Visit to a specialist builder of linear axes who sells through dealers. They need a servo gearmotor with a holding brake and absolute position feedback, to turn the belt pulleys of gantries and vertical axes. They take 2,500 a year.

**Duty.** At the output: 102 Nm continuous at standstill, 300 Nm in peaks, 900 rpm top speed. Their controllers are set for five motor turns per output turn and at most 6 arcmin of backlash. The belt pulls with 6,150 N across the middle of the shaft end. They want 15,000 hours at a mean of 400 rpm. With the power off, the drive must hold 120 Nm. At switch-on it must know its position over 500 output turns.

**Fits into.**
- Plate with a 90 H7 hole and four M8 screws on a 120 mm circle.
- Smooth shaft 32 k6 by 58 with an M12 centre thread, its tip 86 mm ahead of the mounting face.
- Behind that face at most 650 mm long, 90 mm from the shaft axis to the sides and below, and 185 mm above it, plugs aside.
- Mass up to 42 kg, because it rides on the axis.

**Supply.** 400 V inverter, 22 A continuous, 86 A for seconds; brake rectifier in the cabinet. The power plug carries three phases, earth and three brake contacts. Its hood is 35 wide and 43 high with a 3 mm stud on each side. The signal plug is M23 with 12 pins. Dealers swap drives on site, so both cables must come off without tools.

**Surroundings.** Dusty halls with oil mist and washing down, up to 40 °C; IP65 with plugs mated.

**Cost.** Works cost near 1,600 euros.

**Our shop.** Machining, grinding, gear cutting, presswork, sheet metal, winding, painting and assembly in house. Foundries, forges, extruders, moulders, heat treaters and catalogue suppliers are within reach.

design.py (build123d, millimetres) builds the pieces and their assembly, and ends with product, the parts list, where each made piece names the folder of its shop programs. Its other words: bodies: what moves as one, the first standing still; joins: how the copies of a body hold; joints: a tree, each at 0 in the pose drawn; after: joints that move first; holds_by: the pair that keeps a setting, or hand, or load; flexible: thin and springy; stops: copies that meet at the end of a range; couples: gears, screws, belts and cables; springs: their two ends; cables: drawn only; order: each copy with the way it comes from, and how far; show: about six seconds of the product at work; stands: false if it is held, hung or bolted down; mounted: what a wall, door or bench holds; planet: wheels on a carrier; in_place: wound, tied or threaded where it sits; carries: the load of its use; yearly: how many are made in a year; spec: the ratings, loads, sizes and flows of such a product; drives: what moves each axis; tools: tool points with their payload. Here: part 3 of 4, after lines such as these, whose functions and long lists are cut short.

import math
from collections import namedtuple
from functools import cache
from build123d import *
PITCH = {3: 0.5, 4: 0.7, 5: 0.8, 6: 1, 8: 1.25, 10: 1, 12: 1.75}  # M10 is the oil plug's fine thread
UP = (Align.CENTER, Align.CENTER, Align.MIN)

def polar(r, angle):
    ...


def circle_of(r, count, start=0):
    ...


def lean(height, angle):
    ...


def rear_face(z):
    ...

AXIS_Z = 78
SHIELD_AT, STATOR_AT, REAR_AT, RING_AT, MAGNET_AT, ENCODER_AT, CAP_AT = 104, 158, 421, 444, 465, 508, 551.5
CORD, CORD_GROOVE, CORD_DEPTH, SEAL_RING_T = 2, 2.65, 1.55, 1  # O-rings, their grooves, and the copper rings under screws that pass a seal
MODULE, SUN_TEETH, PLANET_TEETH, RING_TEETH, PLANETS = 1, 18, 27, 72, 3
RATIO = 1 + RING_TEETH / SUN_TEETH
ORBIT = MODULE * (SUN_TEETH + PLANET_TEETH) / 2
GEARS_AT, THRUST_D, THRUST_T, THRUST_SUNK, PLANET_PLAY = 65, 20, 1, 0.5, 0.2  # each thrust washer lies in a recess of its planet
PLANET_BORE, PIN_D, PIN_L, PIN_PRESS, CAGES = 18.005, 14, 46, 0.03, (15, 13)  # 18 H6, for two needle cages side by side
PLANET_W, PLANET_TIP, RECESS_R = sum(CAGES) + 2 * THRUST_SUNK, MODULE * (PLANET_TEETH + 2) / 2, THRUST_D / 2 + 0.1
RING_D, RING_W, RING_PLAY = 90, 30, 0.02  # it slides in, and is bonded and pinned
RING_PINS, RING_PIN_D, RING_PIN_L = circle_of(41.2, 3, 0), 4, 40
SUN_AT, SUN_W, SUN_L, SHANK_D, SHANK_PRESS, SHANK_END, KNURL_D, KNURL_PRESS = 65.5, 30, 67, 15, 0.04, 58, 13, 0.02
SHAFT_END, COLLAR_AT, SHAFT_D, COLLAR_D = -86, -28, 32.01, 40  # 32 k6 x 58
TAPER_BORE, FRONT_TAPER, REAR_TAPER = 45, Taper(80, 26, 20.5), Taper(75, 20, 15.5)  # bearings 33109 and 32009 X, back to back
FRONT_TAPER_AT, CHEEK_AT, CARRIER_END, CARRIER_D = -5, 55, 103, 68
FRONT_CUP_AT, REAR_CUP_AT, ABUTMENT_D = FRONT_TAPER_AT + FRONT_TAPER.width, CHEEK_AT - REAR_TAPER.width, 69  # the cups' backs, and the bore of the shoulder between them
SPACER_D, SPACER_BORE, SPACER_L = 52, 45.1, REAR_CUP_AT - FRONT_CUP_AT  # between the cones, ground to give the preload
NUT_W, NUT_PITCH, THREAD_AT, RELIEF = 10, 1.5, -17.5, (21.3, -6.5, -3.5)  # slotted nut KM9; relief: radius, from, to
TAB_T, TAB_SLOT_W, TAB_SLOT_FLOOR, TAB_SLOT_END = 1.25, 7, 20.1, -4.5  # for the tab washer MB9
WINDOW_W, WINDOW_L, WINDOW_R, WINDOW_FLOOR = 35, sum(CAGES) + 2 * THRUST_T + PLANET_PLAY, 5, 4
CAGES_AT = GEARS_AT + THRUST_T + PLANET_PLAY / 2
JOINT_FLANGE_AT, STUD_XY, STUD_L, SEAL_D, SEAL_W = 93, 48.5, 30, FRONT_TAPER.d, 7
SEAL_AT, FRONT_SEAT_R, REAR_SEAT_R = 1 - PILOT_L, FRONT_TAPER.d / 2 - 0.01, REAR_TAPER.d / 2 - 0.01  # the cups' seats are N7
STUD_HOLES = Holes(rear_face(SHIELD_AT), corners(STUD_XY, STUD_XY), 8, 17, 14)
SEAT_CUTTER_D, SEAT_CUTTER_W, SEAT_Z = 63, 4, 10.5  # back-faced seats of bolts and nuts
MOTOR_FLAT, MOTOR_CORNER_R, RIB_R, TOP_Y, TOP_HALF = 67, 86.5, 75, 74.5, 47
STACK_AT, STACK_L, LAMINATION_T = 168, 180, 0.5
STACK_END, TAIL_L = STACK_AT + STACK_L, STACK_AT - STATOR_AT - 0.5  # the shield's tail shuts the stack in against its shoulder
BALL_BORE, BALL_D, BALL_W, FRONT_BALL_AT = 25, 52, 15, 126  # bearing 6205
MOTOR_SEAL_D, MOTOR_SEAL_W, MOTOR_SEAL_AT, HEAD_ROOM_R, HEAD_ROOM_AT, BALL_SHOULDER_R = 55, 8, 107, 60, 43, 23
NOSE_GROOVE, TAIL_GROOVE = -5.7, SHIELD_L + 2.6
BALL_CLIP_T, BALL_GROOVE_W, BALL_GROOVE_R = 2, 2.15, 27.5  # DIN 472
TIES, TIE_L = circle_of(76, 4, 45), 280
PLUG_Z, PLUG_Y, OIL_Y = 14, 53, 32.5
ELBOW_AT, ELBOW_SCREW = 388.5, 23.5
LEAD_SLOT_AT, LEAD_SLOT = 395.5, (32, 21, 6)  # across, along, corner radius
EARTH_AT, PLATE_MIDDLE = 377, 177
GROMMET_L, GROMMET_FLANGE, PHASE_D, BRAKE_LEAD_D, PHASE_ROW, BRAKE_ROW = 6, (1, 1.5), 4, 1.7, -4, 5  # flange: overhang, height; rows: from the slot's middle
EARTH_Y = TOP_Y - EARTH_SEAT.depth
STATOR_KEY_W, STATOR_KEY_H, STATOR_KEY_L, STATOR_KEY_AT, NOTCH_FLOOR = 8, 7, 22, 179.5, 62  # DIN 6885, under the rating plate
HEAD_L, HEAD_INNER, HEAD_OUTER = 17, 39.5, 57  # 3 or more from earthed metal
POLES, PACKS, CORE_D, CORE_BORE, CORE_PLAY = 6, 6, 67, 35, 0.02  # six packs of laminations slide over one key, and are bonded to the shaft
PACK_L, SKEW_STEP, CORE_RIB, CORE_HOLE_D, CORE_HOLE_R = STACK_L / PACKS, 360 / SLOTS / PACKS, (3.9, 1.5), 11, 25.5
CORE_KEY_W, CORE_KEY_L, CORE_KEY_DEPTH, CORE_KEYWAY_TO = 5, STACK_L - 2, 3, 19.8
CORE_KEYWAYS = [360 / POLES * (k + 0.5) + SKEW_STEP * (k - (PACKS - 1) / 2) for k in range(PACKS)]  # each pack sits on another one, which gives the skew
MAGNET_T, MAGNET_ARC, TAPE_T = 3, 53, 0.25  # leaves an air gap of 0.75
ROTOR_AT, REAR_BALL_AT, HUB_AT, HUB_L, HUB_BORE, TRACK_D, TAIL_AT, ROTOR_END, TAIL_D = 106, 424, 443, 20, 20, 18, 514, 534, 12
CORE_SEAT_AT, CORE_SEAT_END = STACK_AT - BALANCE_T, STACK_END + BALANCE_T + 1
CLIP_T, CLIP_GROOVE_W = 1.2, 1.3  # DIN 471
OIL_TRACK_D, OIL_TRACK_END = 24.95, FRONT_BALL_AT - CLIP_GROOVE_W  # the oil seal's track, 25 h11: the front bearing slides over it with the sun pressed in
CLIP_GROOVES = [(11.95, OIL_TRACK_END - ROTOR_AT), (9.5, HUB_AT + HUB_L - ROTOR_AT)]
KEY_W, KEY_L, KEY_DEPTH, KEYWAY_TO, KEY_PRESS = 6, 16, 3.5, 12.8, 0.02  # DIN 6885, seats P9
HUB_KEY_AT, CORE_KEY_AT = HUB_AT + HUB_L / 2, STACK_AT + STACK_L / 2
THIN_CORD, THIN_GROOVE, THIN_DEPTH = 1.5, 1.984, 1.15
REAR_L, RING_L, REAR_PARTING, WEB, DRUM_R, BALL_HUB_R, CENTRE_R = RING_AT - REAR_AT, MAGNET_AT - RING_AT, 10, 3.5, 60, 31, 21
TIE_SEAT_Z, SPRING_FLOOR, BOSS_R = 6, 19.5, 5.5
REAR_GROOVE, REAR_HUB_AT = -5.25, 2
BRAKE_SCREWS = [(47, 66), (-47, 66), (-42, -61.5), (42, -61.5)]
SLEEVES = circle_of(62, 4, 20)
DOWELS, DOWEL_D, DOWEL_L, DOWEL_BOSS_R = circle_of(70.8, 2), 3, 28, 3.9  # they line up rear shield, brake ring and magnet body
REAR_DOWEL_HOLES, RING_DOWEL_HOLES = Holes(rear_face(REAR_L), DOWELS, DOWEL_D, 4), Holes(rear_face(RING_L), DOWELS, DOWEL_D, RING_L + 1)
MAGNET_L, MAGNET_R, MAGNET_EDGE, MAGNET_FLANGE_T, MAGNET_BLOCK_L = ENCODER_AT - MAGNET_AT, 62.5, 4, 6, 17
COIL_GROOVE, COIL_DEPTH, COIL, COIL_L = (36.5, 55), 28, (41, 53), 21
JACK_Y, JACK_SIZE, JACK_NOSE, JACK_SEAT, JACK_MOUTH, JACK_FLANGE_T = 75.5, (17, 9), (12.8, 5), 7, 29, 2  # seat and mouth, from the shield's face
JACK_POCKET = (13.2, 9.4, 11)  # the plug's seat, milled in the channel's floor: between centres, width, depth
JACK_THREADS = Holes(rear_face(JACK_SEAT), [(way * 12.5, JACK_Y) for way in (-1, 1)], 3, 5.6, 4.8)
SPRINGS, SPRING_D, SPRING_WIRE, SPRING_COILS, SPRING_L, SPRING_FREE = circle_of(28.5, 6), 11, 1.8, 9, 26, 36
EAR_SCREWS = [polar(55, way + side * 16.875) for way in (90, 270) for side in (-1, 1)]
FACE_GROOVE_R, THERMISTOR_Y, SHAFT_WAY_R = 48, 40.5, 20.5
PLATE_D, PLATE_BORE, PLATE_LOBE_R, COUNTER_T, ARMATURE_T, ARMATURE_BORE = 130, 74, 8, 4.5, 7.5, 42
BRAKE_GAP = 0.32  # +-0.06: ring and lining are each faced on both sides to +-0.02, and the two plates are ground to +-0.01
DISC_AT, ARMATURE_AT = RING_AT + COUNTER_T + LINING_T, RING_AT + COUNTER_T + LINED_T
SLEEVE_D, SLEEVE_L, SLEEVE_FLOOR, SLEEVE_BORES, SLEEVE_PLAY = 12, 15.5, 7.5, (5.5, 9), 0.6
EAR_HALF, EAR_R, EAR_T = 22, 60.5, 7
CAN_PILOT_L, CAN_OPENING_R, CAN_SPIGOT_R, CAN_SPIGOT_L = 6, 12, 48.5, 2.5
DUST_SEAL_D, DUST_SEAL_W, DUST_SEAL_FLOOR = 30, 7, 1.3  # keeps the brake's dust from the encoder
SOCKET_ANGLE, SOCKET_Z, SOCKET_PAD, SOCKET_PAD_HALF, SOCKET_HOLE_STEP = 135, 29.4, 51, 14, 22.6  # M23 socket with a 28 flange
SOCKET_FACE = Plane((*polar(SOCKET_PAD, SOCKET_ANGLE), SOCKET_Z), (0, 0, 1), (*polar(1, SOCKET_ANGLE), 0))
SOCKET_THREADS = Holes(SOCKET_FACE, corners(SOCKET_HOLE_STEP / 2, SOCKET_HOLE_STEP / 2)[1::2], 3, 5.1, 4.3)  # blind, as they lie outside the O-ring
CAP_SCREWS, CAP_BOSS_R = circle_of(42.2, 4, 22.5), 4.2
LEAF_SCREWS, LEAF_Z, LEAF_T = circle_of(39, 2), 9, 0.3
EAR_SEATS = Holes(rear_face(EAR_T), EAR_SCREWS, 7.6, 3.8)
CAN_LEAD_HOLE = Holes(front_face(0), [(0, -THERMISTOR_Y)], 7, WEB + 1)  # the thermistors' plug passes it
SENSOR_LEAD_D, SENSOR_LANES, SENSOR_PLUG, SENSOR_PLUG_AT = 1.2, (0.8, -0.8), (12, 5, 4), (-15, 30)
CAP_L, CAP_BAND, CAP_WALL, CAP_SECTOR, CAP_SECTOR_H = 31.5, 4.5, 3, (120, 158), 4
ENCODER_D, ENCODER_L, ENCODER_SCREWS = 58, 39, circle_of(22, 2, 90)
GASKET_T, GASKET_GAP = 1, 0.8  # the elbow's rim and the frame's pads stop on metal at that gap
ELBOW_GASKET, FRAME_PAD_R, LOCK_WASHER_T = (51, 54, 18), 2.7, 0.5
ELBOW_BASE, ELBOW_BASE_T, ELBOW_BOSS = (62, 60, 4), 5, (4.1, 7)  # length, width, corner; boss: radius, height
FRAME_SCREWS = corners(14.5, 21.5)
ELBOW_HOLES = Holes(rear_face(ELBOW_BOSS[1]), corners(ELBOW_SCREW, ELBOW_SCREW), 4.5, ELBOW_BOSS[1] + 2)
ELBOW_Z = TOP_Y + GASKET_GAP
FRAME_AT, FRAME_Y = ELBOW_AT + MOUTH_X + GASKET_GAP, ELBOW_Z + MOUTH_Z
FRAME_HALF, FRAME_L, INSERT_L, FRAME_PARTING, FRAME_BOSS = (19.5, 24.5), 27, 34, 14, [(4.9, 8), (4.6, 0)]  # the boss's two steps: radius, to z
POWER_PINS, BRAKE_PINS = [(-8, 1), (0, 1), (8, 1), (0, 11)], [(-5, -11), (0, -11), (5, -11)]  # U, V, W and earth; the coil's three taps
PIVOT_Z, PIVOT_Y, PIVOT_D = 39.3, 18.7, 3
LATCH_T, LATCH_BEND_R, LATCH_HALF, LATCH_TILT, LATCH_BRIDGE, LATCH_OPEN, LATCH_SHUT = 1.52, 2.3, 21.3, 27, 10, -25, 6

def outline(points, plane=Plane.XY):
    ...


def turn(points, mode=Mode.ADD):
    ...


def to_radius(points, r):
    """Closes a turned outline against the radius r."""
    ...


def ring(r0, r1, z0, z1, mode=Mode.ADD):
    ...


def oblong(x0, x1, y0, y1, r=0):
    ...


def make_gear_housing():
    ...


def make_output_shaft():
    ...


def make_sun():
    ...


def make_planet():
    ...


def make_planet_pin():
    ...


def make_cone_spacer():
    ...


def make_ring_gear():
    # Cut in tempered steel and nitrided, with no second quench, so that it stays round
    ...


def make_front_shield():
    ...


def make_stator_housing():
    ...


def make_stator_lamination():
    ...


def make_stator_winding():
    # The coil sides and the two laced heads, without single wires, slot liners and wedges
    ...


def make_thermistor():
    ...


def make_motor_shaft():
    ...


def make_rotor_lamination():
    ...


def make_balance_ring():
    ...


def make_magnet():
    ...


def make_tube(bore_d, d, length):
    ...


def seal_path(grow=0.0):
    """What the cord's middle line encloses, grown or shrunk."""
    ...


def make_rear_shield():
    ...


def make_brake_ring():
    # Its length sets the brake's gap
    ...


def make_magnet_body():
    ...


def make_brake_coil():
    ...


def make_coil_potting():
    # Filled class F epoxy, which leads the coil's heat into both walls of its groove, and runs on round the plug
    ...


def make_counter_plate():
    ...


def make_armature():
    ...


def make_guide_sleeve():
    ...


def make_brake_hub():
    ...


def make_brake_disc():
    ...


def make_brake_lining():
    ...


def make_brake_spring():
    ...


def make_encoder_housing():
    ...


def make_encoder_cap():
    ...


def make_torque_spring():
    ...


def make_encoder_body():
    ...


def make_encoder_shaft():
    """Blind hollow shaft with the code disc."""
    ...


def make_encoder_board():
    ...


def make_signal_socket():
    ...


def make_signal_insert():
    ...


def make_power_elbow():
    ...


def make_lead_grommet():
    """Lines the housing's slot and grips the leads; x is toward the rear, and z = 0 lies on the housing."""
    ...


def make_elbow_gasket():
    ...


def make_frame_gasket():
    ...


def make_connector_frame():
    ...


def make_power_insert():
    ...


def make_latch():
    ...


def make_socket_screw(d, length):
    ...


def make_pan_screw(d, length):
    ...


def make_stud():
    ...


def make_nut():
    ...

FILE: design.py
def make_slotted_nut():
    with BuildPart() as part:
        turn([(TAPER_BORE / 2, 0), (32.5, 0), (32.5, NUT_W - 2.6), (28, NUT_W), (TAPER_BORE / 2, NUT_W)])
        with PolarLocations(32.5, 4):
            Box(5, 6, NUT_W, align=UP, mode=Mode.SUBTRACT)
    return part.part


def make_o_ring(bore_d, cord):
    with BuildPart() as part:
        Torus((bore_d + cord) / 2, cord / 2)
    return part.part


def make_circlip(inner, outer, thickness, lug_r):
    """Seated in its groove; the eyes lie at lug_r."""
    with BuildPart() as part:
        with BuildSketch():
            Circle(outer / 2)
            Circle(inner / 2, mode=Mode.SUBTRACT)
            eye = min(outer / 2 - lug_r, lug_r - inner / 2, key=lambda v: -v) - 0.9
            with Locations((lug_r, 4.2), (lug_r, -4.2)):
                Circle(min(eye, 2.6))
                Circle(0.9, mode=Mode.SUBTRACT)
            Rectangle(outer, 3.6, align=(Align.MIN, Align.CENTER), mode=Mode.SUBTRACT)
        extrude(amount=thickness)
    return part.part


def make_taper_cup(size):
    """z = 0 is its back face."""
    r = size.d / 2
    with BuildPart() as part:
        turn([(r - 7, 0), (r - 0.8, 0), (r, 0.8), (r, size.cup_width), (r - 7 + lean(size.cup_width, 14), size.cup_width)])
    return part.part


def make_taper_cone(size):
    # z = 0 is the cup's back face, past which the cage stands out. Rollers and cage are one with the cone
    r, bore_r, track = size.d / 2 - 7.03, TAPER_BORE / 2, size.cup_width + 1
    with BuildPart() as part:
        turn([(bore_r, 0), (SPACER_D / 2 + 1, 0), (SPACER_D / 2 + 1, 1), (r - 2, 1), (r - 2, -1.5), (r - 1, -1.5), (r + lean(1, 14), 1), (r + lean(track, 14), track),
              (29.5, track + 1.5), (29.5, size.width), (bore_r + 1, size.width), (bore_r, size.width - 1)])
    return part.part


def make_tab_washer():
    """z = 0 lies on the nut. Its inner tab is on +x, and so is the outer one that is bent into a slot of the nut."""
    t, drop = TAB_T, lean(6.5, 25)
    with BuildPart() as part:
        turn([(28, 0), (34.5, -drop), (34.5, t - drop), (28, t)])
        with BuildSketch(rear_face(-drop)):
            with PolarLocations(31, 17):
                Rectangle(8, 5.6)
        extrude(amount=drop + t, mode=Mode.INTERSECT)
        ring(TAPER_BORE / 2 + 0.1, 28.2, 0, t)
        extrude(oblong(TAB_SLOT_FLOOR + 0.1, 24, -3, 3), t)
        extrude(outline([(30.2, -0.5), (31.45, -1), (31.45, -5), (30.2, -5)], Plane.XZ), 2.8, both=True)
        extrude(rear_face(-5) * oblong(31.45, 36, -3, 3), 6, mode=Mode.SUBTRACT)
    return part.part


def make_ball_inner():
    with BuildPart() as part:
        turn([(BALL_BORE / 2 + 0.6, 0), (16.8, 0), (16.8, 5), (15.8, BALL_W / 2), (16.8, BALL_W - 5), (16.8, BALL_W), (BALL_BORE / 2 + 0.6, BALL_W), (BALL_BORE / 2, BALL_W - 0.6), (BALL_BORE / 2, 0.6)])
    return part.part


def make_ball_outer():
    # Balls, cage and seals are one with the ring
    with BuildPart() as part:
        turn([(16.83, 0.3), (22, 0.3), (22, 0), (BALL_D / 2 - 0.6, 0), (BALL_D / 2, 0.6), (BALL_D / 2, BALL_W - 0.6), (BALL_D / 2 - 0.6, BALL_W), (22, BALL_W), (22, BALL_W - 0.3),
              (16.83, BALL_W - 0.3), (16.83, BALL_W - 5), (15.83, BALL_W / 2), (16.83, 5)])
    return part.part


def make_lip_seal(bore_d, d, width):
    """Its closed side is z = 0, and its lip points to the oil."""
    r, out = bore_d / 2, d / 2
    with BuildPart() as part:
        turn([(r + 0.6, 0), (out, 0), (out, width - 0.6), (out - 0.6, width), (out - 2, width), (out - 2, 2), (r + 2.2, 2), (r + 2.6, width - 1), (r + 1, width - 1), (r, width - 2.2), (r, width - 2.8), (r + 0.6, 2)])
    return part.part


def make_key(width, height, length):
    with BuildPart() as part:
        with BuildSketch():
            SlotOverall(length - 0.1, width)
        extrude(amount=height)
        chamfer(part.edges().filter_by(Plane.XY), 0.2)
    return part.part


def make_brake_socket():
    """z is the rear shield's."""
    (x, _), width = JACK_THREADS.at[1], JACK_SIZE[1] - 2
    with BuildPart() as part:
        with BuildSketch(rear_face(JACK_SEAT)):
            RectangleRounded(*JACK_SIZE, 1)
        extrude(amount=JACK_MOUTH - JACK_SEAT)
        with BuildSketch(rear_face(JACK_SEAT)):
            SlotCenterToCenter(2 * x, width)
            with Locations((-x, 0), (x, 0)):
                Circle(1.8, mode=Mode.SUBTRACT)
        extrude(amount=JACK_FLANGE_T)
        with BuildSketch(rear_face(JACK_MOUTH)):
            RectangleRounded(JACK_NOSE[0] + 0.3, JACK_NOSE[1] + 0.3, 1)
        extrude(amount=-9, mode=Mode.SUBTRACT)
    return part.part


def make_brake_plug():
    # The foot is at z = 0. Its pins are left out
    length = MAGNET_AT + JACK_POCKET[2] - REAR_AT - JACK_MOUTH - 0.5
    with BuildPart() as part:
        with BuildSketch():
            RectangleRounded(*JACK_SIZE, 1)
        extrude(amount=-length)
        with BuildSketch(rear_face(-length)):
            RectangleRounded(*JACK_NOSE, 1.5)
        extrude(amount=-8.5)
        chamfer(part.edges().group_by(Axis.Z)[0], 1.2)
    return part.part


def make_thermistor_plug():
    with BuildPart() as part:
        with BuildSketch():
            RectangleRounded(*SENSOR_PLUG[:2], 1)
        extrude(amount=SENSOR_PLUG[2])
    return part.part


def make_lead_bung():
    r = CAN_LEAD_HOLE.d / 2
    with BuildPart() as part:
        turn(to_radius([(r - 0.2, 0.3), (r + 0.15, 1), (r + 0.15, WEB), (r + 0.8, WEB), (r + 0.8, WEB + 1)], 0))
        with Locations(*[(x, 0) for x in SENSOR_LANES]):
            Hole(SENSOR_LEAD_D / 2)
    return part.part


def make_ring_cord():
    path = seal_path().wire()
    with BuildPart() as part:
        with BuildSketch(Plane(path @ 0, z_dir=path % 0)):
            Circle(THIN_CORD / 2)
        sweep(path=path)
    return part.part


def make_oil_plug():
    with BuildPart() as part:
        turn([(0, -8), (4.4, -8), (5, -7.4), (5, 0), (7, 0), (7, 2.6), (6.6, 3), (0, 3)])
        with BuildSketch(rear_face(3)):
            RegularPolygon(2.5, 6, major_radius=False)
        extrude(amount=-5, mode=Mode.SUBTRACT)
    return part.part


def make_latch_pin():
    with BuildPart() as part:
        turn([(0, -5), (1.3, -5), (PIVOT_D / 2 + 0.02, -4.5), (PIVOT_D / 2 + 0.02, 0), (2.6, 0), (2.6, 1.6, 1.5), (0, 1.6)])
    return part.part


def make_earth_lug():
    with BuildPart() as part:
        with BuildSketch():
            Circle(4)
            Rectangle(9, 5, align=(Align.MIN, Align.CENTER))
            Circle(2.15, mode=Mode.SUBTRACT)
        extrude(amount=0.8)
        with Locations((9, 0, 0)):
            Cylinder(2.6, 7, align=UP)
    return part.part


def make_rating_plate():
    with BuildPart() as part:
        with BuildSketch():
            RectangleRounded(35, 66, 1.5)
        extrude(amount=0.5)
    return part.part


def make_warning_label():
    with BuildPart() as part:
        extrude(outline([(*polar(15, a), 1.5) for a in (0, 120, 240)]), 0.2)
    return part.part


# ================================================================ assembly
def on_axis(station, at=(0, 0), angle=0, flip=False):
    """Places a coaxial piece; flipped, its z points to the output."""
    return Pos(station, at[0], AXIS_Z + at[1]) * Location(Plane.YZ) * Rot(0, 0, angle) * Rot(180 * flip, 0, 0)


def on_top(station, y, height):
    return Pos(station, y, AXIS_Z + height)


def point(station, x=0, y=0):
    return [station, x, AXIS_Z + y]


def names(piece, count):
    return [f"{piece}-{k + 1}" for k in range(count)]


LAMINATIONS = round(STACK_L / LAMINATION_T)
ORBITS = circle_of(ORBIT, PLANETS)
PLANET_AT = CAGES_AT - THRUST_SUNK
PACK_PLACES = [(STACK_AT + k * PACK_L, -angle) for k, angle in enumerate(CORE_KEYWAYS)]
THERMISTOR_ANGLES, THERMISTOR_R = (10, 30, 50), 48
LEAF_AT = ENCODER_AT + LEAF_Z
SOCKET_PLACE = on_axis(ENCODER_AT) * SOCKET_FACE.location
PIVOT = point(FRAME_AT + PIVOT_Z, 0, FRAME_Y + PIVOT_Y)

if __name__ == "__main__":
    planet, planet_pin, thrust_washer = make_planet(), make_planet_pin(), make_tube(PIN_D + 0.15, THRUST_D, THRUST_T)
    spring_pin, balance_ring, ring_cord = make_tube(2.6, RING_PIN_D, RING_PIN_L), make_balance_ring(), make_ring_cord()
    ball_inner, ball_outer, lamination, core, magnet, thermistor = make_ball_inner(), make_ball_outer(), make_stator_lamination(), make_rotor_lamination(), make_magnet(), make_thermistor()
    stud, nut, stator_o_ring, sleeve, spring = make_stud(), make_nut(), make_o_ring(126, CORD), make_guide_sleeve(), make_brake_spring()
    tie_screw, brake_screw, sleeve_screw = make_socket_screw(6, TIE_L), make_socket_screw(6, 40), make_socket_screw(5, 20)
    m4_screw, elbow_screw, frame_screw, m3_screw, cap_screw, leaf_screw = make_socket_screw(4, 10), make_socket_screw(4, 16), make_socket_screw(3, 20), make_socket_screw(3, 6), make_pan_screw(4, 40), make_pan_screw(3, 5)
    latch_pin, wave_washer, dowel = make_latch_pin(), make_tube(3.2, 7, 0.5), make_tube(1.8, DOWEL_D, DOWEL_L)
    tie_ring, cap_ring, m4_washer, m3_washer = make_tube(6.2, 10, SEAL_RING_T), make_tube(4.2, 8, SEAL_RING_T), make_tube(4.3, 8, LOCK_WASHER_T), make_tube(3.2, 6, LOCK_WASHER_T)
    long_cage, short_cage = (make_tube(PIN_D + 0.02, PLANET_BORE - 0.03, width - 0.2) for width in CAGES)
    assembly = Compound(children=[
        on_axis(0) * make_gear_housing(),  # Gear housing-1
        on_axis(0) * make_output_shaft(),  # Output shaft-1
        on_axis(GEARS_AT) * make_ring_gear(),  # Ring gear-1
        *[on_axis(GEARS_AT + RING_W - RING_PIN_L, at) * spring_pin for at in RING_PINS],  # Ring pin
        *[on_axis(PLANET_AT, at) * planet for at in ORBITS],  # Planet
        *[on_axis(CARRIER_END - PIN_L, at) * planet_pin for at in ORBITS],  # Planet pin
        *[on_axis(CAGES_AT + 0.1, at) * long_cage for at in ORBITS],  # Needle set
        *[on_axis(CAGES_AT + CAGES[0] + 0.1, at) * short_cage for at in ORBITS],  # Short needle set
        *[on_axis(s, at) * thrust_washer for at in ORBITS for s in (GEARS_AT, GEARS_AT + WINDOW_L - THRUST_T)],  # Thrust washer
        on_axis(FRONT_CUP_AT, flip=True) * make_taper_cup(FRONT_TAPER),  # Front cup-1
        on_axis(FRONT_CUP_AT, flip=True) * make_taper_cone(FRONT_TAPER),  # Front cone-1
        on_axis(REAR_CUP_AT) * make_taper_cup(REAR_TAPER),  # Rear cup-1
        on_axis(REAR_CUP_AT) * make_taper_cone(REAR_TAPER),  # Rear cone-1
        on_axis(FRONT_CUP_AT) * make_cone_spacer(),  # Cone spacer-1
        on_axis(FRONT_TAPER_AT - TAB_T) * make_tab_washer(),  # Tab washer-1
        on_axis(FRONT_TAPER_AT - TAB_T - NUT_W) * make_slotted_nut(),  # Lock nut-1
        on_axis(SEAL_AT) * make_lip_seal(COLLAR_D, SEAL_D, SEAL_W),  # Output seal-1
        *[on_axis(SHIELD_AT - 10 + STUD_L, at) * stud for at in STUD_HOLES.at],  # Stud
        *[on_axis(SHIELD_AT + SEAT_Z, at, 30) * nut for at in STUD_HOLES.at],  # Nut
        on_axis(SHIELD_AT) * make_front_shield(),  # Front shield-1
        on_axis(SHIELD_AT + NOSE_GROOVE + CORD_GROOVE / 2) * make_o_ring(86, CORD),  # Gear O-ring-1
        on_top(SHIELD_AT + PLUG_Z, 0, PLUG_Y) * make_tube(10.2, 13.5, SEAL_RING_T),  # Plug ring-1
        on_top(SHIELD_AT + PLUG_Z, 0, PLUG_Y + SEAL_RING_T) * make_oil_plug(),  # Oil plug-1
        on_axis(MOTOR_SEAL_AT + MOTOR_SEAL_W, flip=True) * make_lip_seal(OIL_TRACK_D, MOTOR_SEAL_D, MOTOR_SEAL_W),  # Motor seal-1
        *[on_axis(s) * ball_inner for s in (FRONT_BALL_AT, REAR_BALL_AT)],  # Bearing inner ring
        *[on_axis(s) * ball_outer for s in (FRONT_BALL_AT, REAR_BALL_AT)],  # Bearing outer ring
        on_axis(FRONT_BALL_AT - BALL_CLIP_T, angle=90) * make_circlip(46, 2 * BALL_GROOVE_R, BALL_CLIP_T, 22.5),  # Bore circlip-1
        on_axis(FRONT_BALL_AT - CLIP_T, angle=90) * make_circlip(2 * CLIP_GROOVES[0][0], 30, CLIP_T, 14.6),  # Shaft circlip-1
        on_axis(REAR_BALL_AT + BALL_W) * make_tube(45, 51.5, REAR_AT + SPRING_FLOOR - REAR_BALL_AT - BALL_W),  # Wave spring-1
        on_axis(ROTOR_AT) * make_motor_shaft(),  # Motor shaft-1
        on_axis(SUN_AT) * make_sun(),  # Sun-1
        on_axis(CORE_KEY_AT, (CORE_BORE / 2 - CORE_KEY_DEPTH, 0)) * Rot(0, 90, 0) * make_key(CORE_KEY_W, CORE_KEY_W, CORE_KEY_L),  # Rotor key-1
        *[on_axis(s + k * LAMINATION_T, angle=a) * core for s, a in PACK_PLACES for k in range(LAMINATIONS // PACKS)],  # Rotor lamination
        *[on_axis(s) * balance_ring for s in (CORE_SEAT_AT, STACK_END)],  # Balance ring
        *[on_axis(s, angle=a + 360 * k / POLES) * magnet for s, a in PACK_PLACES for k in range(POLES)],  # Magnet
        on_axis(STACK_AT) * make_tube(CORE_D + 2 * MAGNET_T, CORE_D + 2 * (MAGNET_T + TAPE_T), STACK_L),  # Rotor tape-1
        on_axis(STATOR_AT) * make_stator_housing(),  # Stator housing-1
        *[on_axis(STACK_AT + k * LAMINATION_T) * lamination for k in range(LAMINATIONS)],  # Stator lamination
        on_top(STATOR_KEY_AT, 0, NOTCH_FLOOR) * make_key(STATOR_KEY_W, STATOR_KEY_H, STATOR_KEY_L),  # Stator key-1
        on_axis(STACK_AT) * make_stator_winding(),  # Stator winding-1
        *[on_axis(STACK_END + HEAD_L, polar(THERMISTOR_R, a), a) * thermistor for a in THERMISTOR_ANGLES],  # Thermistor
        *[on_axis(s + CORD_GROOVE / 2) * stator_o_ring for s in (SHIELD_AT + TAIL_GROOVE, REAR_AT + REAR_GROOVE)],  # Stator O-ring
        on_axis(REAR_AT) * make_rear_shield(),  # Rear shield-1
        *[on_axis(REAR_AT + TIE_SEAT_Z, at) * tie_ring for at in TIES],  # Tie ring
        *[on_axis(REAR_AT + TIE_SEAT_Z + SEAL_RING_T, at) * tie_screw for at in TIES],  # Tie screw
        on_axis(HUB_AT) * make_brake_hub(),  # Brake hub-1
        on_axis(HUB_KEY_AT, (HUB_BORE / 2 - KEY_DEPTH, 0)) * Rot(0, 90, 0) * make_key(KEY_W, KEY_W, KEY_L),  # Key-1
        on_axis(HUB_AT + HUB_L, angle=90) * make_circlip(2 * CLIP_GROOVES[1][0], 24.4, CLIP_T, 11.8),  # Hub circlip-1
        on_axis(RING_AT) * make_counter_plate(),  # Counter plate-1
        *[on_axis(RING_AT + COUNTER_T, at) * sleeve for at in SLEEVES],  # Guide sleeve
        *[on_axis(RING_AT + COUNTER_T + SLEEVE_FLOOR, at) * sleeve_screw for at in SLEEVES],  # Sleeve screw
        on_axis(DISC_AT) * make_brake_disc(),  # Brake disc-1
        on_axis(DISC_AT) * make_brake_lining(),  # Brake lining-1
        on_axis(ARMATURE_AT) * make_armature(),  # Armature-1
        *[on_axis(ARMATURE_AT + ARMATURE_T, at) * spring for at in SPRINGS],  # Brake spring
        on_axis(RING_AT) * make_brake_ring(),  # Brake ring-1
        *[on_axis(s) * ring_cord for s in (RING_AT + THIN_DEPTH / 2, MAGNET_AT - THIN_DEPTH / 2)],  # Brake O-ring
        *[on_axis(RING_AT - REAR_DOWEL_HOLES.depth, at) * dowel for at in DOWELS],  # Brake dowel
        on_axis(MAGNET_AT) * make_magnet_body(),  # Magnet body-1
        on_axis(MAGNET_AT + COIL_DEPTH - COIL_L) * make_brake_coil(),  # Brake coil-1
        on_axis(MAGNET_AT) * make_coil_potting(),  # Coil potting-1
        on_axis(REAR_AT, (0, JACK_Y)) * make_brake_socket(),  # Brake socket-1
        *[on_axis(REAR_AT + JACK_SEAT + JACK_FLANGE_T, at) * m3_screw for at in JACK_THREADS.at],  # Brake socket screw
        on_axis(MAGNET_AT + JACK_POCKET[2], (0, JACK_Y)) * make_brake_plug(),  # Brake plug-1
        *[on_axis(MAGNET_AT + MAGNET_FLANGE_T - 0.5, at) * brake_screw for at in BRAKE_SCREWS],  # Brake screw
        on_axis(ENCODER_AT - CORD_DEPTH / 2) * make_o_ring(2 * FACE_GROOVE_R - CORD, CORD),  # Encoder O-ring-1
        on_axis(ENCODER_AT) * make_encoder_housing(),  # Encoder housing-1
        *[on_axis(ENCODER_AT + EAR_T - EAR_SEATS.depth, at) * m4_screw for at in EAR_SCREWS],  # Housing screw
        on_axis(ENCODER_AT + DUST_SEAL_FLOOR, flip=True) * make_lip_seal(TRACK_D, DUST_SEAL_D, DUST_SEAL_W),  # Dust seal-1
        on_axis(ENCODER_AT, (0, THERMISTOR_Y)) * make_lead_bung(),  # Lead bung-1
        on_axis(ENCODER_AT + WEB, SENSOR_PLUG_AT) * make_thermistor_plug(),  # Thermistor plug-1
        on_axis(LEAF_AT) * make_torque_spring(),  # Torque spring-1
        *[on_axis(LEAF_AT, at, flip=True) * leaf_screw for at in ENCODER_SCREWS],  # Leaf screw
        *[on_axis(LEAF_AT + LEAF_T, at) * leaf_screw for at in LEAF_SCREWS],  # Leaf screw
        on_axis(LEAF_AT + LEAF_T) * make_encoder_body(),  # Encoder body-1
        on_axis(LEAF_AT + LEAF_T) * make_encoder_shaft(),  # Encoder shaft-1
        on_axis(LEAF_AT + LEAF_T + 31) * make_encoder_board(),  # Encoder board-1
        on_axis(ROTOR_END + 6) * make_socket_screw(4, 16),  # Encoder screw-1
        SOCKET_PLACE * Pos(0, 0, THIN_DEPTH / 2) * make_o_ring(22, THIN_CORD),  # Socket O-ring-1
        SOCKET_PLACE * make_signal_socket(),  # Signal socket-1
        SOCKET_PLACE * make_signal_insert(),  # Signal insert-1
        *[SOCKET_PLACE * Pos(*at, 2.5) * m3_screw for at in SOCKET_THREADS.at],  # Socket screw
        on_axis(CAP_AT + CAN_SPIGOT_L + THIN_DEPTH / 2) * make_o_ring(94, THIN_CORD),  # Cap O-ring-1
        on_axis(CAP_AT) * make_encoder_cap(),  # Encoder cap-1
        *[on_axis(CAP_AT + CAP_L, at) * cap_ring for at in CAP_SCREWS],  # Cap ring
        *[on_axis(CAP_AT + CAP_L + SEAL_RING_T, at) * cap_screw for at in CAP_SCREWS],  # Cap screw
        on_top(LEAD_SLOT_AT, 0, TOP_Y) * make_lead_grommet(),  # Lead grommet-1
        on_top(EARTH_AT, 0, EARTH_Y + LOCK_WASHER_T) * Rot(0, 0, 90) * make_earth_lug(),  # Earth lug-1
        *[on_top(EARTH_AT, 0, y) * m4_washer for y in (EARTH_Y, EARTH_Y + LOCK_WASHER_T + 0.8)],  # Earth washer
        on_top(EARTH_AT, 0, EARTH_Y + 2 * LOCK_WASHER_T + 0.8) * m4_screw,  # Earth screw-1
        on_top(ELBOW_AT, 0, TOP_Y + (GASKET_GAP - GASKET_T) / 2) * make_elbow_gasket(),  # Elbow gasket-1
        on_top(ELBOW_AT, 0, ELBOW_Z) * make_power_elbow(),  # Power elbow-1
        *[on_top(ELBOW_AT + x, y, ELBOW_Z + ELBOW_BOSS[1]) * m4_washer for x, y in ELBOW_HOLES.at],  # Elbow washer
        *[on_top(ELBOW_AT + x, y, ELBOW_Z + ELBOW_BOSS[1] + LOCK_WASHER_T) * elbow_screw for x, y in ELBOW_HOLES.at],  # Elbow screw
        on_axis(FRAME_AT - (GASKET_GAP + GASKET_T) / 2, (0, FRAME_Y)) * make_frame_gasket(),  # Frame gasket-1
        on_axis(FRAME_AT, (0, FRAME_Y)) * make_power_insert(),  # Power insert-1
        on_axis(FRAME_AT, (0, FRAME_Y)) * make_connector_frame(),  # Connector frame-1
        *[on_axis(FRAME_AT + FRAME_PARTING, (x, FRAME_Y + y)) * m3_washer for x, y in FRAME_SCREWS],  # Frame washer
        *[on_axis(FRAME_AT + FRAME_PARTING + LOCK_WASHER_T, (x, FRAME_Y + y)) * frame_screw for x, y in FRAME_SCREWS],  # Frame screw
        Pos(*PIVOT) * Rot(0, -LATCH_TILT, 0) * make_latch(),  # Latch-1
        *[Pos(*PIVOT) * Rot(way * 90, 0, 0) * Pos(0, 0, LATCH_HALF - 0.5) * wave_washer for way in (-1, 1)],  # Latch washer
        *[Pos(*PIVOT) * Rot(way * 90, 0, 0) * Pos(0, 0, LATCH_HALF + LATCH_T) * latch_pin for way in (-1, 1)],  # Latch pin
        on_top(PLATE_MIDDLE, 0, TOP_Y) * make_rating_plate(),  # Rating plate-1
        on_top(STATOR_AT + 65, 5, TOP_Y) * make_warning_label(),  # Warning label-1
    ])


def made(folder, material, finish):
    return {"folder": folder, "material": material, "finish": finish}


def bought(name, material, finish, grams=None, **more):
    return {"bought": name, "material": material, "finish": finish, **({"grams": grams} if grams else {}), **more}


def screw(name, finish="blackened steel"):
    return {"bought": name, "finish": finish}


def put(copies, way, travel):
    return {"put": [copies] if isinstance(copies, str) else copies, "from": way, "travel": travel}


def group(name, first, *steps):
    return {"group": name, "steps": [{"put": [first] if isinstance(first, str) else first}, *steps]}


def radial(angle):
    return [0, *polar(1, angle)]


def lead(d, finish, *way):
    return {"d": d, "finish": finish, "through": [["frame", at, heading] for at, heading in way]}


def to_socket(lane):
    """Through the rear shield's window, and up into the brake's socket."""
    return [(point(REAR_AT - 6, lane, 52), AFT), (point(REAR_AT + JACK_SEAT + 7, lane, JACK_Y - JACK_SIZE[1] / 2), RISE)]


def from_plug(lane):
    """Out of the plug's underside, and down the magnet body's slot."""
    return [(point(MAGNET_AT + 3.5, lane, y), FALL) for y in (JACK_Y - JACK_SIZE[1] / 2, 60)]


def sensor_plug(end, side):
    return point(ENCODER_AT + WEB + SENSOR_PLUG[2] / 2, SENSOR_PLUG_AT[0] + end * SENSOR_PLUG[0] / 2, SENSOR_PLUG_AT[1] - side), [0, -1, 0]


BLACK, STEEL = "#1b1b1d paint", "steel"
FORE, AFT, RISE, FALL = [-1, 0, 0], [1, 0, 0], [0, 0, 1], [0, 0, -1]
ENCODER = "absolute encoder AS1H, 1024 sin/cos, 4096 turns, 7 to 12 V"
SOCKET = "M23 flange socket, 12 pins"
STACK, CORE, MAGNETS = names("Stator lamination", LAMINATIONS), names("Rotor lamination", LAMINATIONS), names("Magnet", POLES * PACKS)
CORE_PACKS = [CORE[k * LAMINATIONS // PACKS:(k + 1) * LAMINATIONS // PACKS] for k in range(PACKS)]
HEAD_END = STACK_END + HEAD_L
BRAKE_LEADS = [(-4.2, "#b02a20 rubber"), (-2.3, "#e8e8e8 rubber"), (-0.4, "#2a54a8 rubber")]  # lane, colour
SOCKET_BACK = list((SOCKET_PLACE * Pos(0, 0, -7)).position)
HEADER = point(LEAF_AT + LEAF_T + 38.6, *polar(14, SOCKET_ANGLE))

product = {
    "name": "Planetary servo gearmotor with brake",
    "yearly": 2500,
    "pieces": {
        "Gear housing": made("gear_housing", "ductile iron", BLACK),  # pilot and flange face are masked and stay bright
        "Output shaft": made("output_shaft", "alloy steel 42CrMo4", STEEL),
        "Ring gear": made("ring_gear", "alloy steel 42CrMo4", STEEL),
        "Planet": made("planet", "case-hardening steel 16MnCr5", STEEL),
        "Planet pin": made("planet_pin", "bearing steel 100Cr6", STEEL),
        "Cone spacer": made("cone_spacer", "steel C45", STEEL),
        "Sun": made("sun", "case-hardening steel 16MnCr5", STEEL),
        "Front shield": made("front_shield", "aluminium A356", BLACK),
        "Motor shaft": made("motor_shaft", "alloy steel 42CrMo4", STEEL),
        "Rotor lamination": made("rotor_lamination", "electrical steel M400-50A", STEEL),
        "Balance ring": made("balance_ring", "mild steel S235", STEEL),
        "Stator housing": made("stator_housing", "aluminium 6063-T6", BLACK),
        "Stator lamination": made("stator_lamination", "electrical steel M400-50A", STEEL),
        "Rear shield": made("rear_shield", "aluminium A380", BLACK),

        "Brake hub": made("brake_hub", "steel C45", STEEL),
        "Counter plate": made("counter_plate", "steel C45", STEEL),
        "Guide sleeve": made("guide_sleeve", "free-cutting steel 11SMnPb30", "zinc steel"),
        "Brake disc": made("brake_disc", "aluminium 6061-T6", "aluminium"),
        "Brake lining": made("brake_lining", "bakelite", "#5a4636 plastic"),  # a phenolic friction compound with fibres and fillers
        "Armature": made("armature", "mild steel S235", STEEL),
        "Brake spring": made("brake_spring", "spring steel", STEEL),
        "Brake ring": made("brake_ring", "aluminium A380", BLACK),
        "Magnet body": made("magnet_body", "cast iron", BLACK),
        "Coil potting": made("coil_potting", "cast epoxy", "#8a4a22 plastic"),
        "Encoder housing": made("encoder_housing", "aluminium A380", BLACK),
        "Encoder cap": made("encoder_cap", "aluminium A380", BLACK),
        "Torque spring": {**made("torque_spring", "stainless spring steel 301", "stainless steel"), "flexible": True},
        "Power elbow": made("power_elbow", "aluminium A380", BLACK),
        "Elbow gasket": made("elbow_gasket", "rubber NBR", "black rubber"),
        "Lead grommet": made("lead_grommet", "rubber NBR", "black rubber"),
        "Frame gasket": made("frame_gasket", "rubber NBR", "black rubber"),
        "Connector frame": made("connector_frame", "zinc", BLACK),
        "Latch": made("latch", "structural steel S355", BLACK),
        "Ring pin": bought("spring pin ISO 8752 4x40", "spring steel", "blackened steel"),
        "Needle set": bought("needle roller and cage K 14x18x15", "bearing steel 100Cr6", STEEL, 7),
        "Short needle set": bought("needle roller and cage K 14x18x13", "bearing steel 100Cr6", STEEL, 6),
        "Thrust washer": bought("hardened thrust washer 14x20x1", "bearing steel 100Cr6", STEEL),
        "Front cup": bought("cup of tapered roller bearing 33109, 80 outside", "bearing steel 100Cr6", STEEL, 170),
        "Front cone": bought("cone with rollers of tapered roller bearing 33109, bore 45", "bearing steel 100Cr6", STEEL, 370),
        "Rear cup": bought("cup of tapered roller bearing 32009 X, 75 outside", "bearing steel 100Cr6", STEEL, 105),
        "Rear cone": bought("cone with rollers of tapered roller bearing 32009 X, bore 45", "bearing steel 100Cr6", STEEL, 235),
        "Tab washer": bought("tab washer DIN 5406 MB9", "steel DC01", STEEL),
        "Lock nut": bought("slotted nut KM9, M45x1.5", "steel C45", STEEL, 115,
                           threads=[{"male": False, "d": TAPER_BORE, "pitch": NUT_PITCH, "from": [0, 0, 0], "to": [0, 0, NUT_W]}]),
        "Output seal": bought("shaft seal DIN 3760 40x80x7 FKM", "rubber FKM", "#4a2c20 rubber", 35),
        "Motor seal": bought("shaft seal DIN 3760 25x55x8 FKM", "rubber FKM", "#4a2c20 rubber", 20),
        "Dust seal": bought("shaft seal DIN 3760 18x30x7 FKM, greased", "rubber FKM", "#4a2c20 rubber", 5),
        "Stud": screw(f"ROD M8x{STUD_L}"),  # a stud DIN 939 M8x20, class 8.8
        "Nut": screw("ISO4032 M8"),
        "Gear O-ring": screw("ORING 86x2", "black rubber"),
        "Stator O-ring": screw("ORING 126x2", "black rubber"),
        "Brake O-ring": bought("O-ring 180x1.5 NBR", "rubber NBR", "black rubber"),
        "Encoder O-ring": screw("ORING 94x2", "black rubber"),
        "Cap O-ring": screw("ORING 94x1.5", "black rubber"),
        "Socket O-ring": screw("ORING 22x1.5", "black rubber"),
        "Plug ring": bought("sealing ring DIN 7603 A 10x13.5x1", "copper", "copper"),
        "Tie ring": bought("sealing ring DIN 7603 A 6x10x1", "copper", "copper"),
        "Cap ring": bought("sealing ring DIN 7603 A 4x8x1", "copper", "copper"),
        "Oil plug": bought("screw plug DIN 908 M10x1", "mild steel S235", "blackened steel",
                           threads=[{"male": True, "d": 10, "pitch": PITCH[10], "from": [0, 0, 0], "to": [0, 0, -8]}]),
        "Bearing inner ring": {"bought": "BEARING 6205"},
        "Bearing outer ring": {"bought": "BEARING 6205"},
        "Bore circlip": bought("circlip DIN 472 52x2", "spring steel", "blackened steel", flexible=True),
        "Shaft circlip": bought("circlip DIN 471 25x1.2", "spring steel", "blackened steel", flexible=True),
        "Hub circlip": bought("circlip DIN 471 20x1.2", "spring steel", "blackened steel", flexible=True),
        "Wave spring": bought("wave spring washer for bearing 6205, 3 high when free, 200 N", "spring steel", "blackened steel", 2, flexible=True),
        "Magnet": bought("NdFeB arc magnet N38UH, 67x73x30, 53 degrees", "steel", "nickel", 22),
        "Rotor tape": bought("resin-bonded glass banding tape", "phenolic laminate", "#c9b46a plastic", 19),
        "Stator winding": bought("enamelled copper wire 1.0, six in hand, class F, wound as 9 coils in slot liners, three phases in star, 400 V 22 A", "enamelled copper wire", "copper", 2700),
        "Thermistor": bought("PTC thermistor DIN 44081, 150 C", "silicone", "#2a54a8 plastic", 0.5),
        "Tie screw": bought(f"motor tie bolt M6x{TIE_L} with socket head, 8.8", "bolt steel 23MnB4", "blackened steel",
                            threads=[{"male": True, "d": 6, "pitch": PITCH[6], "from": [0, 0, 24 - TIE_L], "to": [0, 0, -TIE_L]}]),
        "Key": bought("parallel key DIN 6885 A 6x6x16", "steel C45", STEEL),
        "Stator key": bought("parallel key DIN 6885 A 8x7x22", "steel C45", STEEL),
        "Rotor key": bought(f"parallel key of key steel DIN 6880, 5x5x{CORE_KEY_L}", "steel C45", STEEL),
        "Sleeve screw": screw("ISO4762 M5x20"),
        "Brake coil": bought("two-part brake solenoid coil, class F, 230 V through its rectifier, 45 W", "copper", "#8a4a22 plastic", 430),
        "Brake socket": bought("keyed blind-mate socket with floating contacts and a flange, 5 poles, 250 V 3 A", "PA6 V0", "#efe9d8 plastic", 4),
        "Brake socket screw": screw("ISO4762 M3x6", "zinc steel"),
        "Brake plug": bought("keyed blind-mate plug, 5 poles, 250 V 3 A", "PA6 V0", "#efe9d8 plastic", 6),
        "Lead bung": bought("slit rubber bung for a 7 mm hole and two leads", "rubber NBR", "black rubber"),
        "Thermistor plug": bought("keyed wire-to-wire connector, 2 poles, 50 V 1 A, on an adhesive foot", "PA6 V0", "#efe9d8 plastic", 0.4),
        "Brake dowel": bought("spring pin ISO 8752 3x28", "spring steel", "blackened steel"),
        "Brake screw": screw("ISO4762 M6x40"),
        "Housing screw": screw("ISO4762 M4x10"),
        "Leaf screw": screw("ISO7045 M3x5", "zinc steel"),
        "Encoder body": bought(ENCODER, "aluminium 6061-T6", "aluminium", 170,
                               threads=[{"male": False, "d": 3, "pitch": PITCH[3], "from": [x, y, 0], "to": [x, y, 6.5]} for x, y in ENCODER_SCREWS]),
        "Encoder shaft": bought(ENCODER, "stainless steel 303", "stainless steel", 55),
        "Encoder board": bought(ENCODER, "FR4", "#1f6b3a plastic", 12),
        "Encoder screw": screw("ISO4762 M4x16"),
        "Signal socket": bought(SOCKET, "brass C360", "nickel", 36),
        "Signal insert": bought(SOCKET, "PBT-GF30 V0", "#efe9d8 plastic", 9),
        "Socket screw": screw("ISO4762 M3x6"),
        "Cap screw": screw("ISO7045 M4x40"),
        "Earth lug": bought("flag ring terminal M4 for 4 mm2", "copper", "tin"),
        "Earth screw": screw("ISO4762 M4x10", "zinc steel"),
        "Earth washer": bought("serrated lock washer DIN 6798 A 4.3", "spring steel", "zinc steel"),
        # These two kinds bite through the paint, and their screws carry the earth on to elbow and frame
        "Elbow washer": bought("serrated lock washer DIN 6798 A 4.3", "spring steel", "blackened steel"),
        "Frame washer": bought("serrated lock washer DIN 6798 A 3.2", "spring steel", "blackened steel"),
        "Elbow screw": screw("ISO4762 M4x16"),
        "Power insert": bought("keyed power connector insert, 3 + PE pins of 630 V 50 A and 3 brake pins of 10 A", "PBT-GF30 V0", "#d9d5a8 plastic", 48),
        "Frame screw": screw("ISO4762 M3x20"),
        "Latch washer": screw("DIN137 M3"),
        "Latch pin": bought("round head grooved pin ISO 8746 3x5", "mild steel S235", "blackened steel"),
        "Rating plate": bought("self-adhesive aluminium rating plate 35x66", "aluminium 1050-H14", "aluminium"),
        "Warning label": bought("self-adhesive warning triangle", "PVC", "#e3c060 plastic"),
    },
    "bodies": {
        "frame": ["Gear housing-1"],
        # Needle cages and rollers turn at speeds of their own, but count with the carrier
        "output": ["Output shaft-1", "Lock nut-1", "Tab washer-1", "Front cone-1", "Cone spacer-1", "Rear cone-1", *names("Planet pin", PLANETS), *names("Needle set", PLANETS),
                   *names("Short needle set", PLANETS), *names("Thrust washer", 2 * PLANETS)],
        **{f"planet {k + 1}": [f"Planet-{k + 1}"] for k in range(PLANETS)},
        "rotor": ["Motor shaft-1", "Sun-1", "Rotor key-1", *CORE, *names("Balance ring", 2), *MAGNETS, "Rotor tape-1", *names("Bearing inner ring", 2), "Shaft circlip-1", "Hub circlip-1",
                  "Key-1", "Brake hub-1", "Encoder shaft-1", "Encoder screw-1"],
        "disc": ["Brake disc-1", "Brake lining-1"],
        "armature": ["Armature-1"],
        "latch": ["Latch-1"],
    },
    "joins": [
        # Studs, nuts and all screws without a serrated washer go in with threadlocker, which no join names
        ["Ring gear-1", "Gear housing-1", "glue"],  # retaining compound
        ["Output seal-1", "Gear housing-1", "press"], ["Motor seal-1", "Front shield-1", "press"], ["Dust seal-1", "Encoder housing-1", "press"],
        *[[pin, "Gear housing-1", "press"] for pin in names("Ring pin", len(RING_PINS))],
        *[[pin, "Output shaft-1", "press"] for pin in names("Planet pin", PLANETS)],
        *[[cup, "Gear housing-1", "press"] for cup in ("Front cup-1", "Rear cup-1")],
        *[[cone, "Output shaft-1", "press"] for cone in ("Front cone-1", "Rear cone-1")],
        *[[inner, "Motor shaft-1", "press"] for inner in names("Bearing inner ring", 2)],
        ["Bearing outer ring-1", "Front shield-1", "press"], ["Sun-1", "Motor shaft-1", "press"], ["Key-1", "Motor shaft-1", "press"], ["Rotor key-1", "Motor shaft-1", "press"],
        *[[balance, "Motor shaft-1", "glue"] for balance in names("Balance ring", 2)],
        *[[pack[len(pack) // 2], "Motor shaft-1", "glue"] for pack in CORE_PACKS],
        *[[magnet, CORE_PACKS[k // POLES][1], "glue"] for k, magnet in enumerate(MAGNETS)],
        *[["Rotor tape-1", magnet, "glue"] for magnet in MAGNETS],
        *[[a, b, "glue"] for pack in (STACK, *CORE_PACKS) for a, b in zip(pack, pack[1:])],  # bonding varnish
        *[[lamination, "Stator housing-1", "press"] for lamination in (STACK[0], STACK[-1])],
        [STACK[LAMINATIONS // 2], "Stator housing-1", "glue"],
        ["Stator key-1", "Stator housing-1", "press"],
        *[["Stator winding-1", lamination, "glue"] for lamination in (STACK[0], STACK[-1])],
        *[[sensor, "Stator winding-1", "glue"] for sensor in names("Thermistor", 3)],
        ["Brake lining-1", "Brake disc-1", "overmould"],
        *[[copy, "Magnet body-1", "glue"] for copy in ("Brake coil-1", "Brake plug-1", "Coil potting-1")], ["Coil potting-1", "Brake coil-1", "glue"],
        ["Thermistor plug-1", "Encoder housing-1", "glue"], ["Lead bung-1", "Encoder housing-1", "press"], ["Lead grommet-1", "Stator housing-1", "press"],
        *[[pin, "Brake ring-1", "press"] for pin in names("Brake dowel", len(DOWELS))],
        *[[pin, "Connector frame-1", "press"] for pin in names("Latch pin", 2)],
        ["Rating plate-1", "Stator housing-1", "glue"], ["Warning label-1", "Stator housing-1", "glue"],
    ],
    "joints": [
        {"name": "output", "type": "hinge", "on": "frame", "moves": "output", "at": point(0), "axis": AFT, "after": {"brake": BRAKE_GAP, "disc": BRAKE_GAP / 2}},
        {"name": "rotor", "type": "hinge", "on": "frame", "moves": "rotor", "at": point(FRONT_BALL_AT), "axis": AFT},
        *[{"name": f"planet {k + 1}", "type": "hinge", "on": "output", "moves": f"planet {k + 1}", "at": point(PLANET_AT + PLANET_W / 2, *at), "axis": AFT} for k, at in enumerate(ORBITS)],
        {"name": "brake", "type": "slide", "on": "frame", "moves": "armature", "at": point(ARMATURE_AT), "axis": AFT, "range": [0, BRAKE_GAP]},
        {"name": "disc", "type": "slide", "on": "rotor", "moves": "disc", "at": point(DISC_AT), "axis": AFT, "range": [0, BRAKE_GAP], "after": {"brake": BRAKE_GAP}},  # floats on its spline
        # The latch hooks over the studs of the cable's plug, which isn't part of the unit
        {"name": "latch", "type": "hinge", "on": "frame", "moves": "latch", "at": PIVOT, "axis": [0, 1, 0], "range": [LATCH_OPEN, LATCH_SHUT], "holds_by": ["Latch washer-1", "Latch-1"]},
    ],
    "stops": [
        {"joint": "brake", "at": 0, "between": ["Armature-1", "Brake lining-1"]},
        {"joint": "brake", "at": BRAKE_GAP, "between": ["Armature-1", "Magnet body-1"]},
        {"joint": "disc", "at": 0, "between": ["Brake lining-1", "Counter plate-1"]},
        {"joint": "disc", "at": BRAKE_GAP, "between": ["Brake lining-1", "Armature-1"]},
        *[{"joint": "latch", "at": at, "between": ["Latch-1", "Connector frame-1"]} for at in (LATCH_OPEN, LATCH_SHUT)],
    ],
    "couples": [
        *[{"follows": f"planet {k + 1}", "drive": "output", "ratio": -RING_TEETH / PLANET_TEETH, "between": [f"Planet-{k + 1}", "Ring gear-1"], "planet": True} for k in range(PLANETS)],
        {"follows": "rotor", "drive": "output", "ratio": RATIO, "between": ["Sun-1", "Planet-1"], "planet": True},
    ],
    "springs": [{"copy": f"Brake spring-{k + 1}", "from": ["armature", point(ARMATURE_AT + ARMATURE_T, *at)], "to": ["frame", point(ARMATURE_AT + ARMATURE_T + SPRING_L, *at)]} for k, at in enumerate(SPRINGS)],
    # 21 Nm x 5 x 0.97; the inverter limits the peak to the gear's 300 Nm; 4500 rpm / 5. The brake's springs press with 920 N: 31 Nm at the rotor.
    # The rated torque is that at standstill, and falls with speed
    "drives": [{"joint": "output", "by": ["Stator winding-1", "Magnet-1"], "rated": 102, "peak": 300, "speed": 5400, "brake": True}],
    "tools": [{"on": "Output shaft-1", "at": point((SHAFT_END + COLLAR_AT) / 2), "payload_kg": 627}],
    "carries": [{"on": ["Output shaft-1"], "newtons": 6150}],
    # Rails, all from the cabinet, which holds their fuses, and whose stop button cuts the first two, so that the springs close the brake:
    #   inverter, 3 x 400 V, 22 A, 86 A for seconds: power insert U, V, W -> three 4 mm2 leads -> stator winding, in star; PE -> earth lug
    #   brake rectifier, 230 V, 0.3 A holding, 1.3 A lifting: power insert 3, 4, 5 -> three leads -> brake socket and plug -> brake coil
    #   encoder supply, 7 to 12 V, 0.1 A, with sine, cosine and data to the inverter's encoder input: signal socket -> eight-core lead -> encoder board
    #   thermistor input, 2.5 V, 1 mA: signal socket -> two leads -> thermistor plug -> brake plug and socket -> three thermistors in series, which trip the inverter
    "cables": [
        *[lead(PHASE_D, finish, (point(HEAD_END, x, 47), AFT), *[(point(LEAD_SLOT_AT + PHASE_ROW, x, high), RISE) for high in (66, 78, 97)], (point(FRAME_AT, x, FRAME_Y + y), AFT))
          for (x, y), finish in zip(POWER_PINS, ("#6b3f22 rubber", "black rubber", "#808080 rubber"))],
        lead(PHASE_D, "#7fae2a rubber", (point(EARTH_AT, 9, EARTH_Y + LOCK_WASHER_T + 7), RISE), (point(EARTH_AT + 3, 6, 105), [0.3, -0.1, 1]), (point(FRAME_AT, 0, FRAME_Y + POWER_PINS[3][1]), AFT)),
        *[lead(BRAKE_LEAD_D, finish, (point(FRAME_AT, x, FRAME_Y + y), FORE), *[(point(LEAD_SLOT_AT + BRAKE_ROW, x, high), FALL) for high in (90, 78, 66)], *to_socket(lane))
          for (x, y), (lane, finish) in zip(BRAKE_PINS, BRAKE_LEADS)],
        *[lead(BRAKE_LEAD_D, finish, *from_plug(lane), (point(MAGNET_AT + COIL_DEPTH - COIL_L, lane, 51), [0.6, 0, -0.8])) for lane, finish in BRAKE_LEADS],
        *[lead(SENSOR_LEAD_D, "#2a54a8 rubber", (point(HEAD_END + 2.5, *polar(THERMISTOR_R, angle)), AFT), (point(HEAD_END + 24, *polar(THERMISTOR_R + 2, angle / 2 + 45)), [1, -1, 0.6]),
               *to_socket(2.8 + side)) for angle, side in zip(THERMISTOR_ANGLES[::2], SENSOR_LANES)],
        *[lead(SENSOR_LEAD_D, "#2a54a8 rubber", *from_plug(2.8 + side), (point(MAGNET_AT + 3.5, side, 48), FALL), (point(MAGNET_AT + 12, side, 39.6), AFT), (point(MAGNET_AT + COIL_DEPTH, side, 40), AFT),
               *[(point(ENCODER_AT + z, side, THERMISTOR_Y), AFT) for z in (0, WEB + 1)], (point(LEAF_AT + 0.5, side - 0.5, 36), FALL), sensor_plug(1, side)) for side in SENSOR_LANES],
        *[lead(SENSOR_LEAD_D, "#2a54a8 rubber", sensor_plug(-1, side), (point(LEAF_AT + 2, -28, 29 - side), AFT), (point(ENCODER_AT + 20, *polar(36, SOCKET_ANGLE + 1.5 * side)), AFT),
               ([SOCKET_BACK[0] - 3 + side, *SOCKET_BACK[1:]], radial(SOCKET_ANGLE))) for side in SENSOR_LANES],
        *[lead(SENSOR_LEAD_D, "#2a54a8 rubber", *[(point(HEAD_END + 1.5, *polar(THERMISTOR_R, t)), radial(t + 90)) for t in (a + 4.2, b - 4.2)]) for a, b in zip(THERMISTOR_ANGLES, THERMISTOR_ANGLES[1:])],
        lead(3, "#555555 rubber", (HEADER, AFT), (point(HEADER[0] + 13, *polar(24, SOCKET_ANGLE)), radial(SOCKET_ANGLE)), (point(HEADER[0], *polar(34, SOCKET_ANGLE)), FORE),
             ([SOCKET_BACK[0] + 2, *SOCKET_BACK[1:]], radial(SOCKET_ANGLE))),
    ],
    "order": [
        *[group(f"pack {k + 1}", pack[0], *[put(lamination, AFT, 5) for lamination in pack[1:]]) for k, pack in enumerate(CORE_PACKS)],
        # The sun is pressed into the bare shaft, which stands on its collar; it later passes the front bearing, circlip and seal.
        # The rotor is balanced by drilling its two rings. Then it stands on the front bearing's shoulder under the press for the rear bearing, which later passes the stator's bore
        group("rotor", "Motor shaft-1", put("Sun-1", FORE, 40), put("Balance ring-1", AFT, 380), put("Rotor key-1", radial(0), 10),
              *[put(f"@pack {k + 1}", AFT, 380) for k in range(PACKS)], put("Balance ring-2", AFT, 195),
              *[put(magnet, radial(PACK_PLACES[k // POLES][1] + 360 * k / POLES), 10) for k, magnet in enumerate(MAGNETS)],
              {"put": ["Rotor tape-1"], "in_place": "wound"}, put(["Bearing inner ring-2", "Bearing outer ring-2"], AFT, 115)),
        group("stator", STACK[0],
              *[put(lamination, AFT, 5) for lamination in STACK[1:]],
              {"put": ["Stator winding-1"], "in_place": "wound"},
              put(names("Thermistor", 3), AFT, 10),
              put("Stator housing-1", AFT, 225), put("Stator key-1", RISE, 15)),
        # The resin is poured with the pole face up, while a silicone core keeps the thermistors' way open
        group("brake magnet", "Magnet body-1", put("Brake coil-1", FORE, 35), put("Brake plug-1", FORE, 20), {"put": ["Coil potting-1"], "in_place": "poured"},
              put(names("Brake spring", len(SPRINGS)), FORE, 30)),
        group("lined disc", "Brake disc-1", put("Brake lining-1", AFT, 15)),  # in the lining's mould
        group("brake ring", "Brake ring-1", put("Brake O-ring-1", FORE, 15), put("Brake O-ring-2", AFT, 10)),
        group("encoder housing", "Encoder housing-1", put("Dust seal-1", FORE, 15)),
        group("encoder", ["Encoder body-1", "Encoder shaft-1", "Encoder board-1"], put("Torque spring-1", FORE, 10), put(names("Leaf screw", 2), FORE, 10)),
        # Grease holds cages and washers in their planet on its way into the carrier
        *[group(f"planet {k}", f"Planet-{k}", put(f"Needle set-{k}", FORE, 20), put(f"Short needle set-{k}", AFT, 20),
                put(f"Thrust washer-{2 * k - 1}", FORE, 5), put(f"Thrust washer-{2 * k}", AFT, 5)) for k in range(1, PLANETS + 1)],
        # Both cones go on warm. The ring gear comes after the carrier, and is turned into mesh and onto its pin holes by hand
        group("carrier", "Output shaft-1",
              *[step for k in range(PLANETS) for step in (put(f"@planet {k + 1}", radial(360 * k / PLANETS), 30), put(f"Planet pin-{k + 1}", AFT, 50))],
              put("Rear cone-1", FORE, 145), put("Cone spacer-1", FORE, 125)),
        group("gear unit", "Gear housing-1",
              put("Front cup-1", FORE, 50), put("Rear cup-1", AFT, 75), put("@carrier", AFT, 195), put("Front cone-1", FORE, 110), put("Tab washer-1", FORE, 85),
              put("Lock nut-1", FORE, 85), put("Output seal-1", FORE, 75), put("Ring gear-1", AFT, 45), put(names("Ring pin", len(RING_PINS)), AFT, 55), put(names("Stud", 4), AFT, 15)),
        {"put": ["Front shield-1"]},
        put(["Bearing inner ring-1", "Bearing outer ring-1"], FORE, 50), put("Bore circlip-1", FORE, 35), put("@rotor", AFT, 105),
        put("Shaft circlip-1", FORE, 65), put("Motor seal-1", FORE, 55), put("Stator O-ring-1", AFT, 380), put("@stator", AFT, 390),
        put("Wave spring-1", AFT, 100), group("rear shield", "Rear shield-1", put("Stator O-ring-2", FORE, 10)), put("@rear shield", AFT, 125),
        put(names("Tie ring", 4), AFT, 25), put(names("Tie screw", 4), AFT, TIE_L + 20), put("Brake socket-1", AFT, 20), put(names("Brake socket screw", 2), AFT, 20),
        put("Key-1", radial(0), 10), put("Brake hub-1", AFT, 95), put("Hub circlip-1", AFT, 75), put("Counter plate-1", AFT, 95),
        put(names("Guide sleeve", 4), AFT, 20), put(names("Sleeve screw", 4), AFT, 30), put("@lined disc", AFT, 90), put("Armature-1", AFT, 80), put("@brake ring", AFT, 105),
        put(names("Brake dowel", len(DOWELS)), AFT, 35), put("@brake magnet", AFT, 75), put(names("Brake screw", 4), AFT, 45),
        put("Encoder O-ring-1", AFT, 30), put("@encoder housing", AFT, 35), put(names("Housing screw", 4), AFT, 55), put(["Lead bung-1", "Thermistor plug-1"], AFT, 10),
        put("Socket O-ring-1", radial(SOCKET_ANGLE), 10), put(["Signal socket-1", "Signal insert-1"], radial(SOCKET_ANGLE), 15), put(names("Socket screw", 2), radial(SOCKET_ANGLE), 30),
        put("@encoder", AFT, 45), put("Encoder screw-1", AFT, 40), put(names("Leaf screw", 4)[2:], AFT, 45),
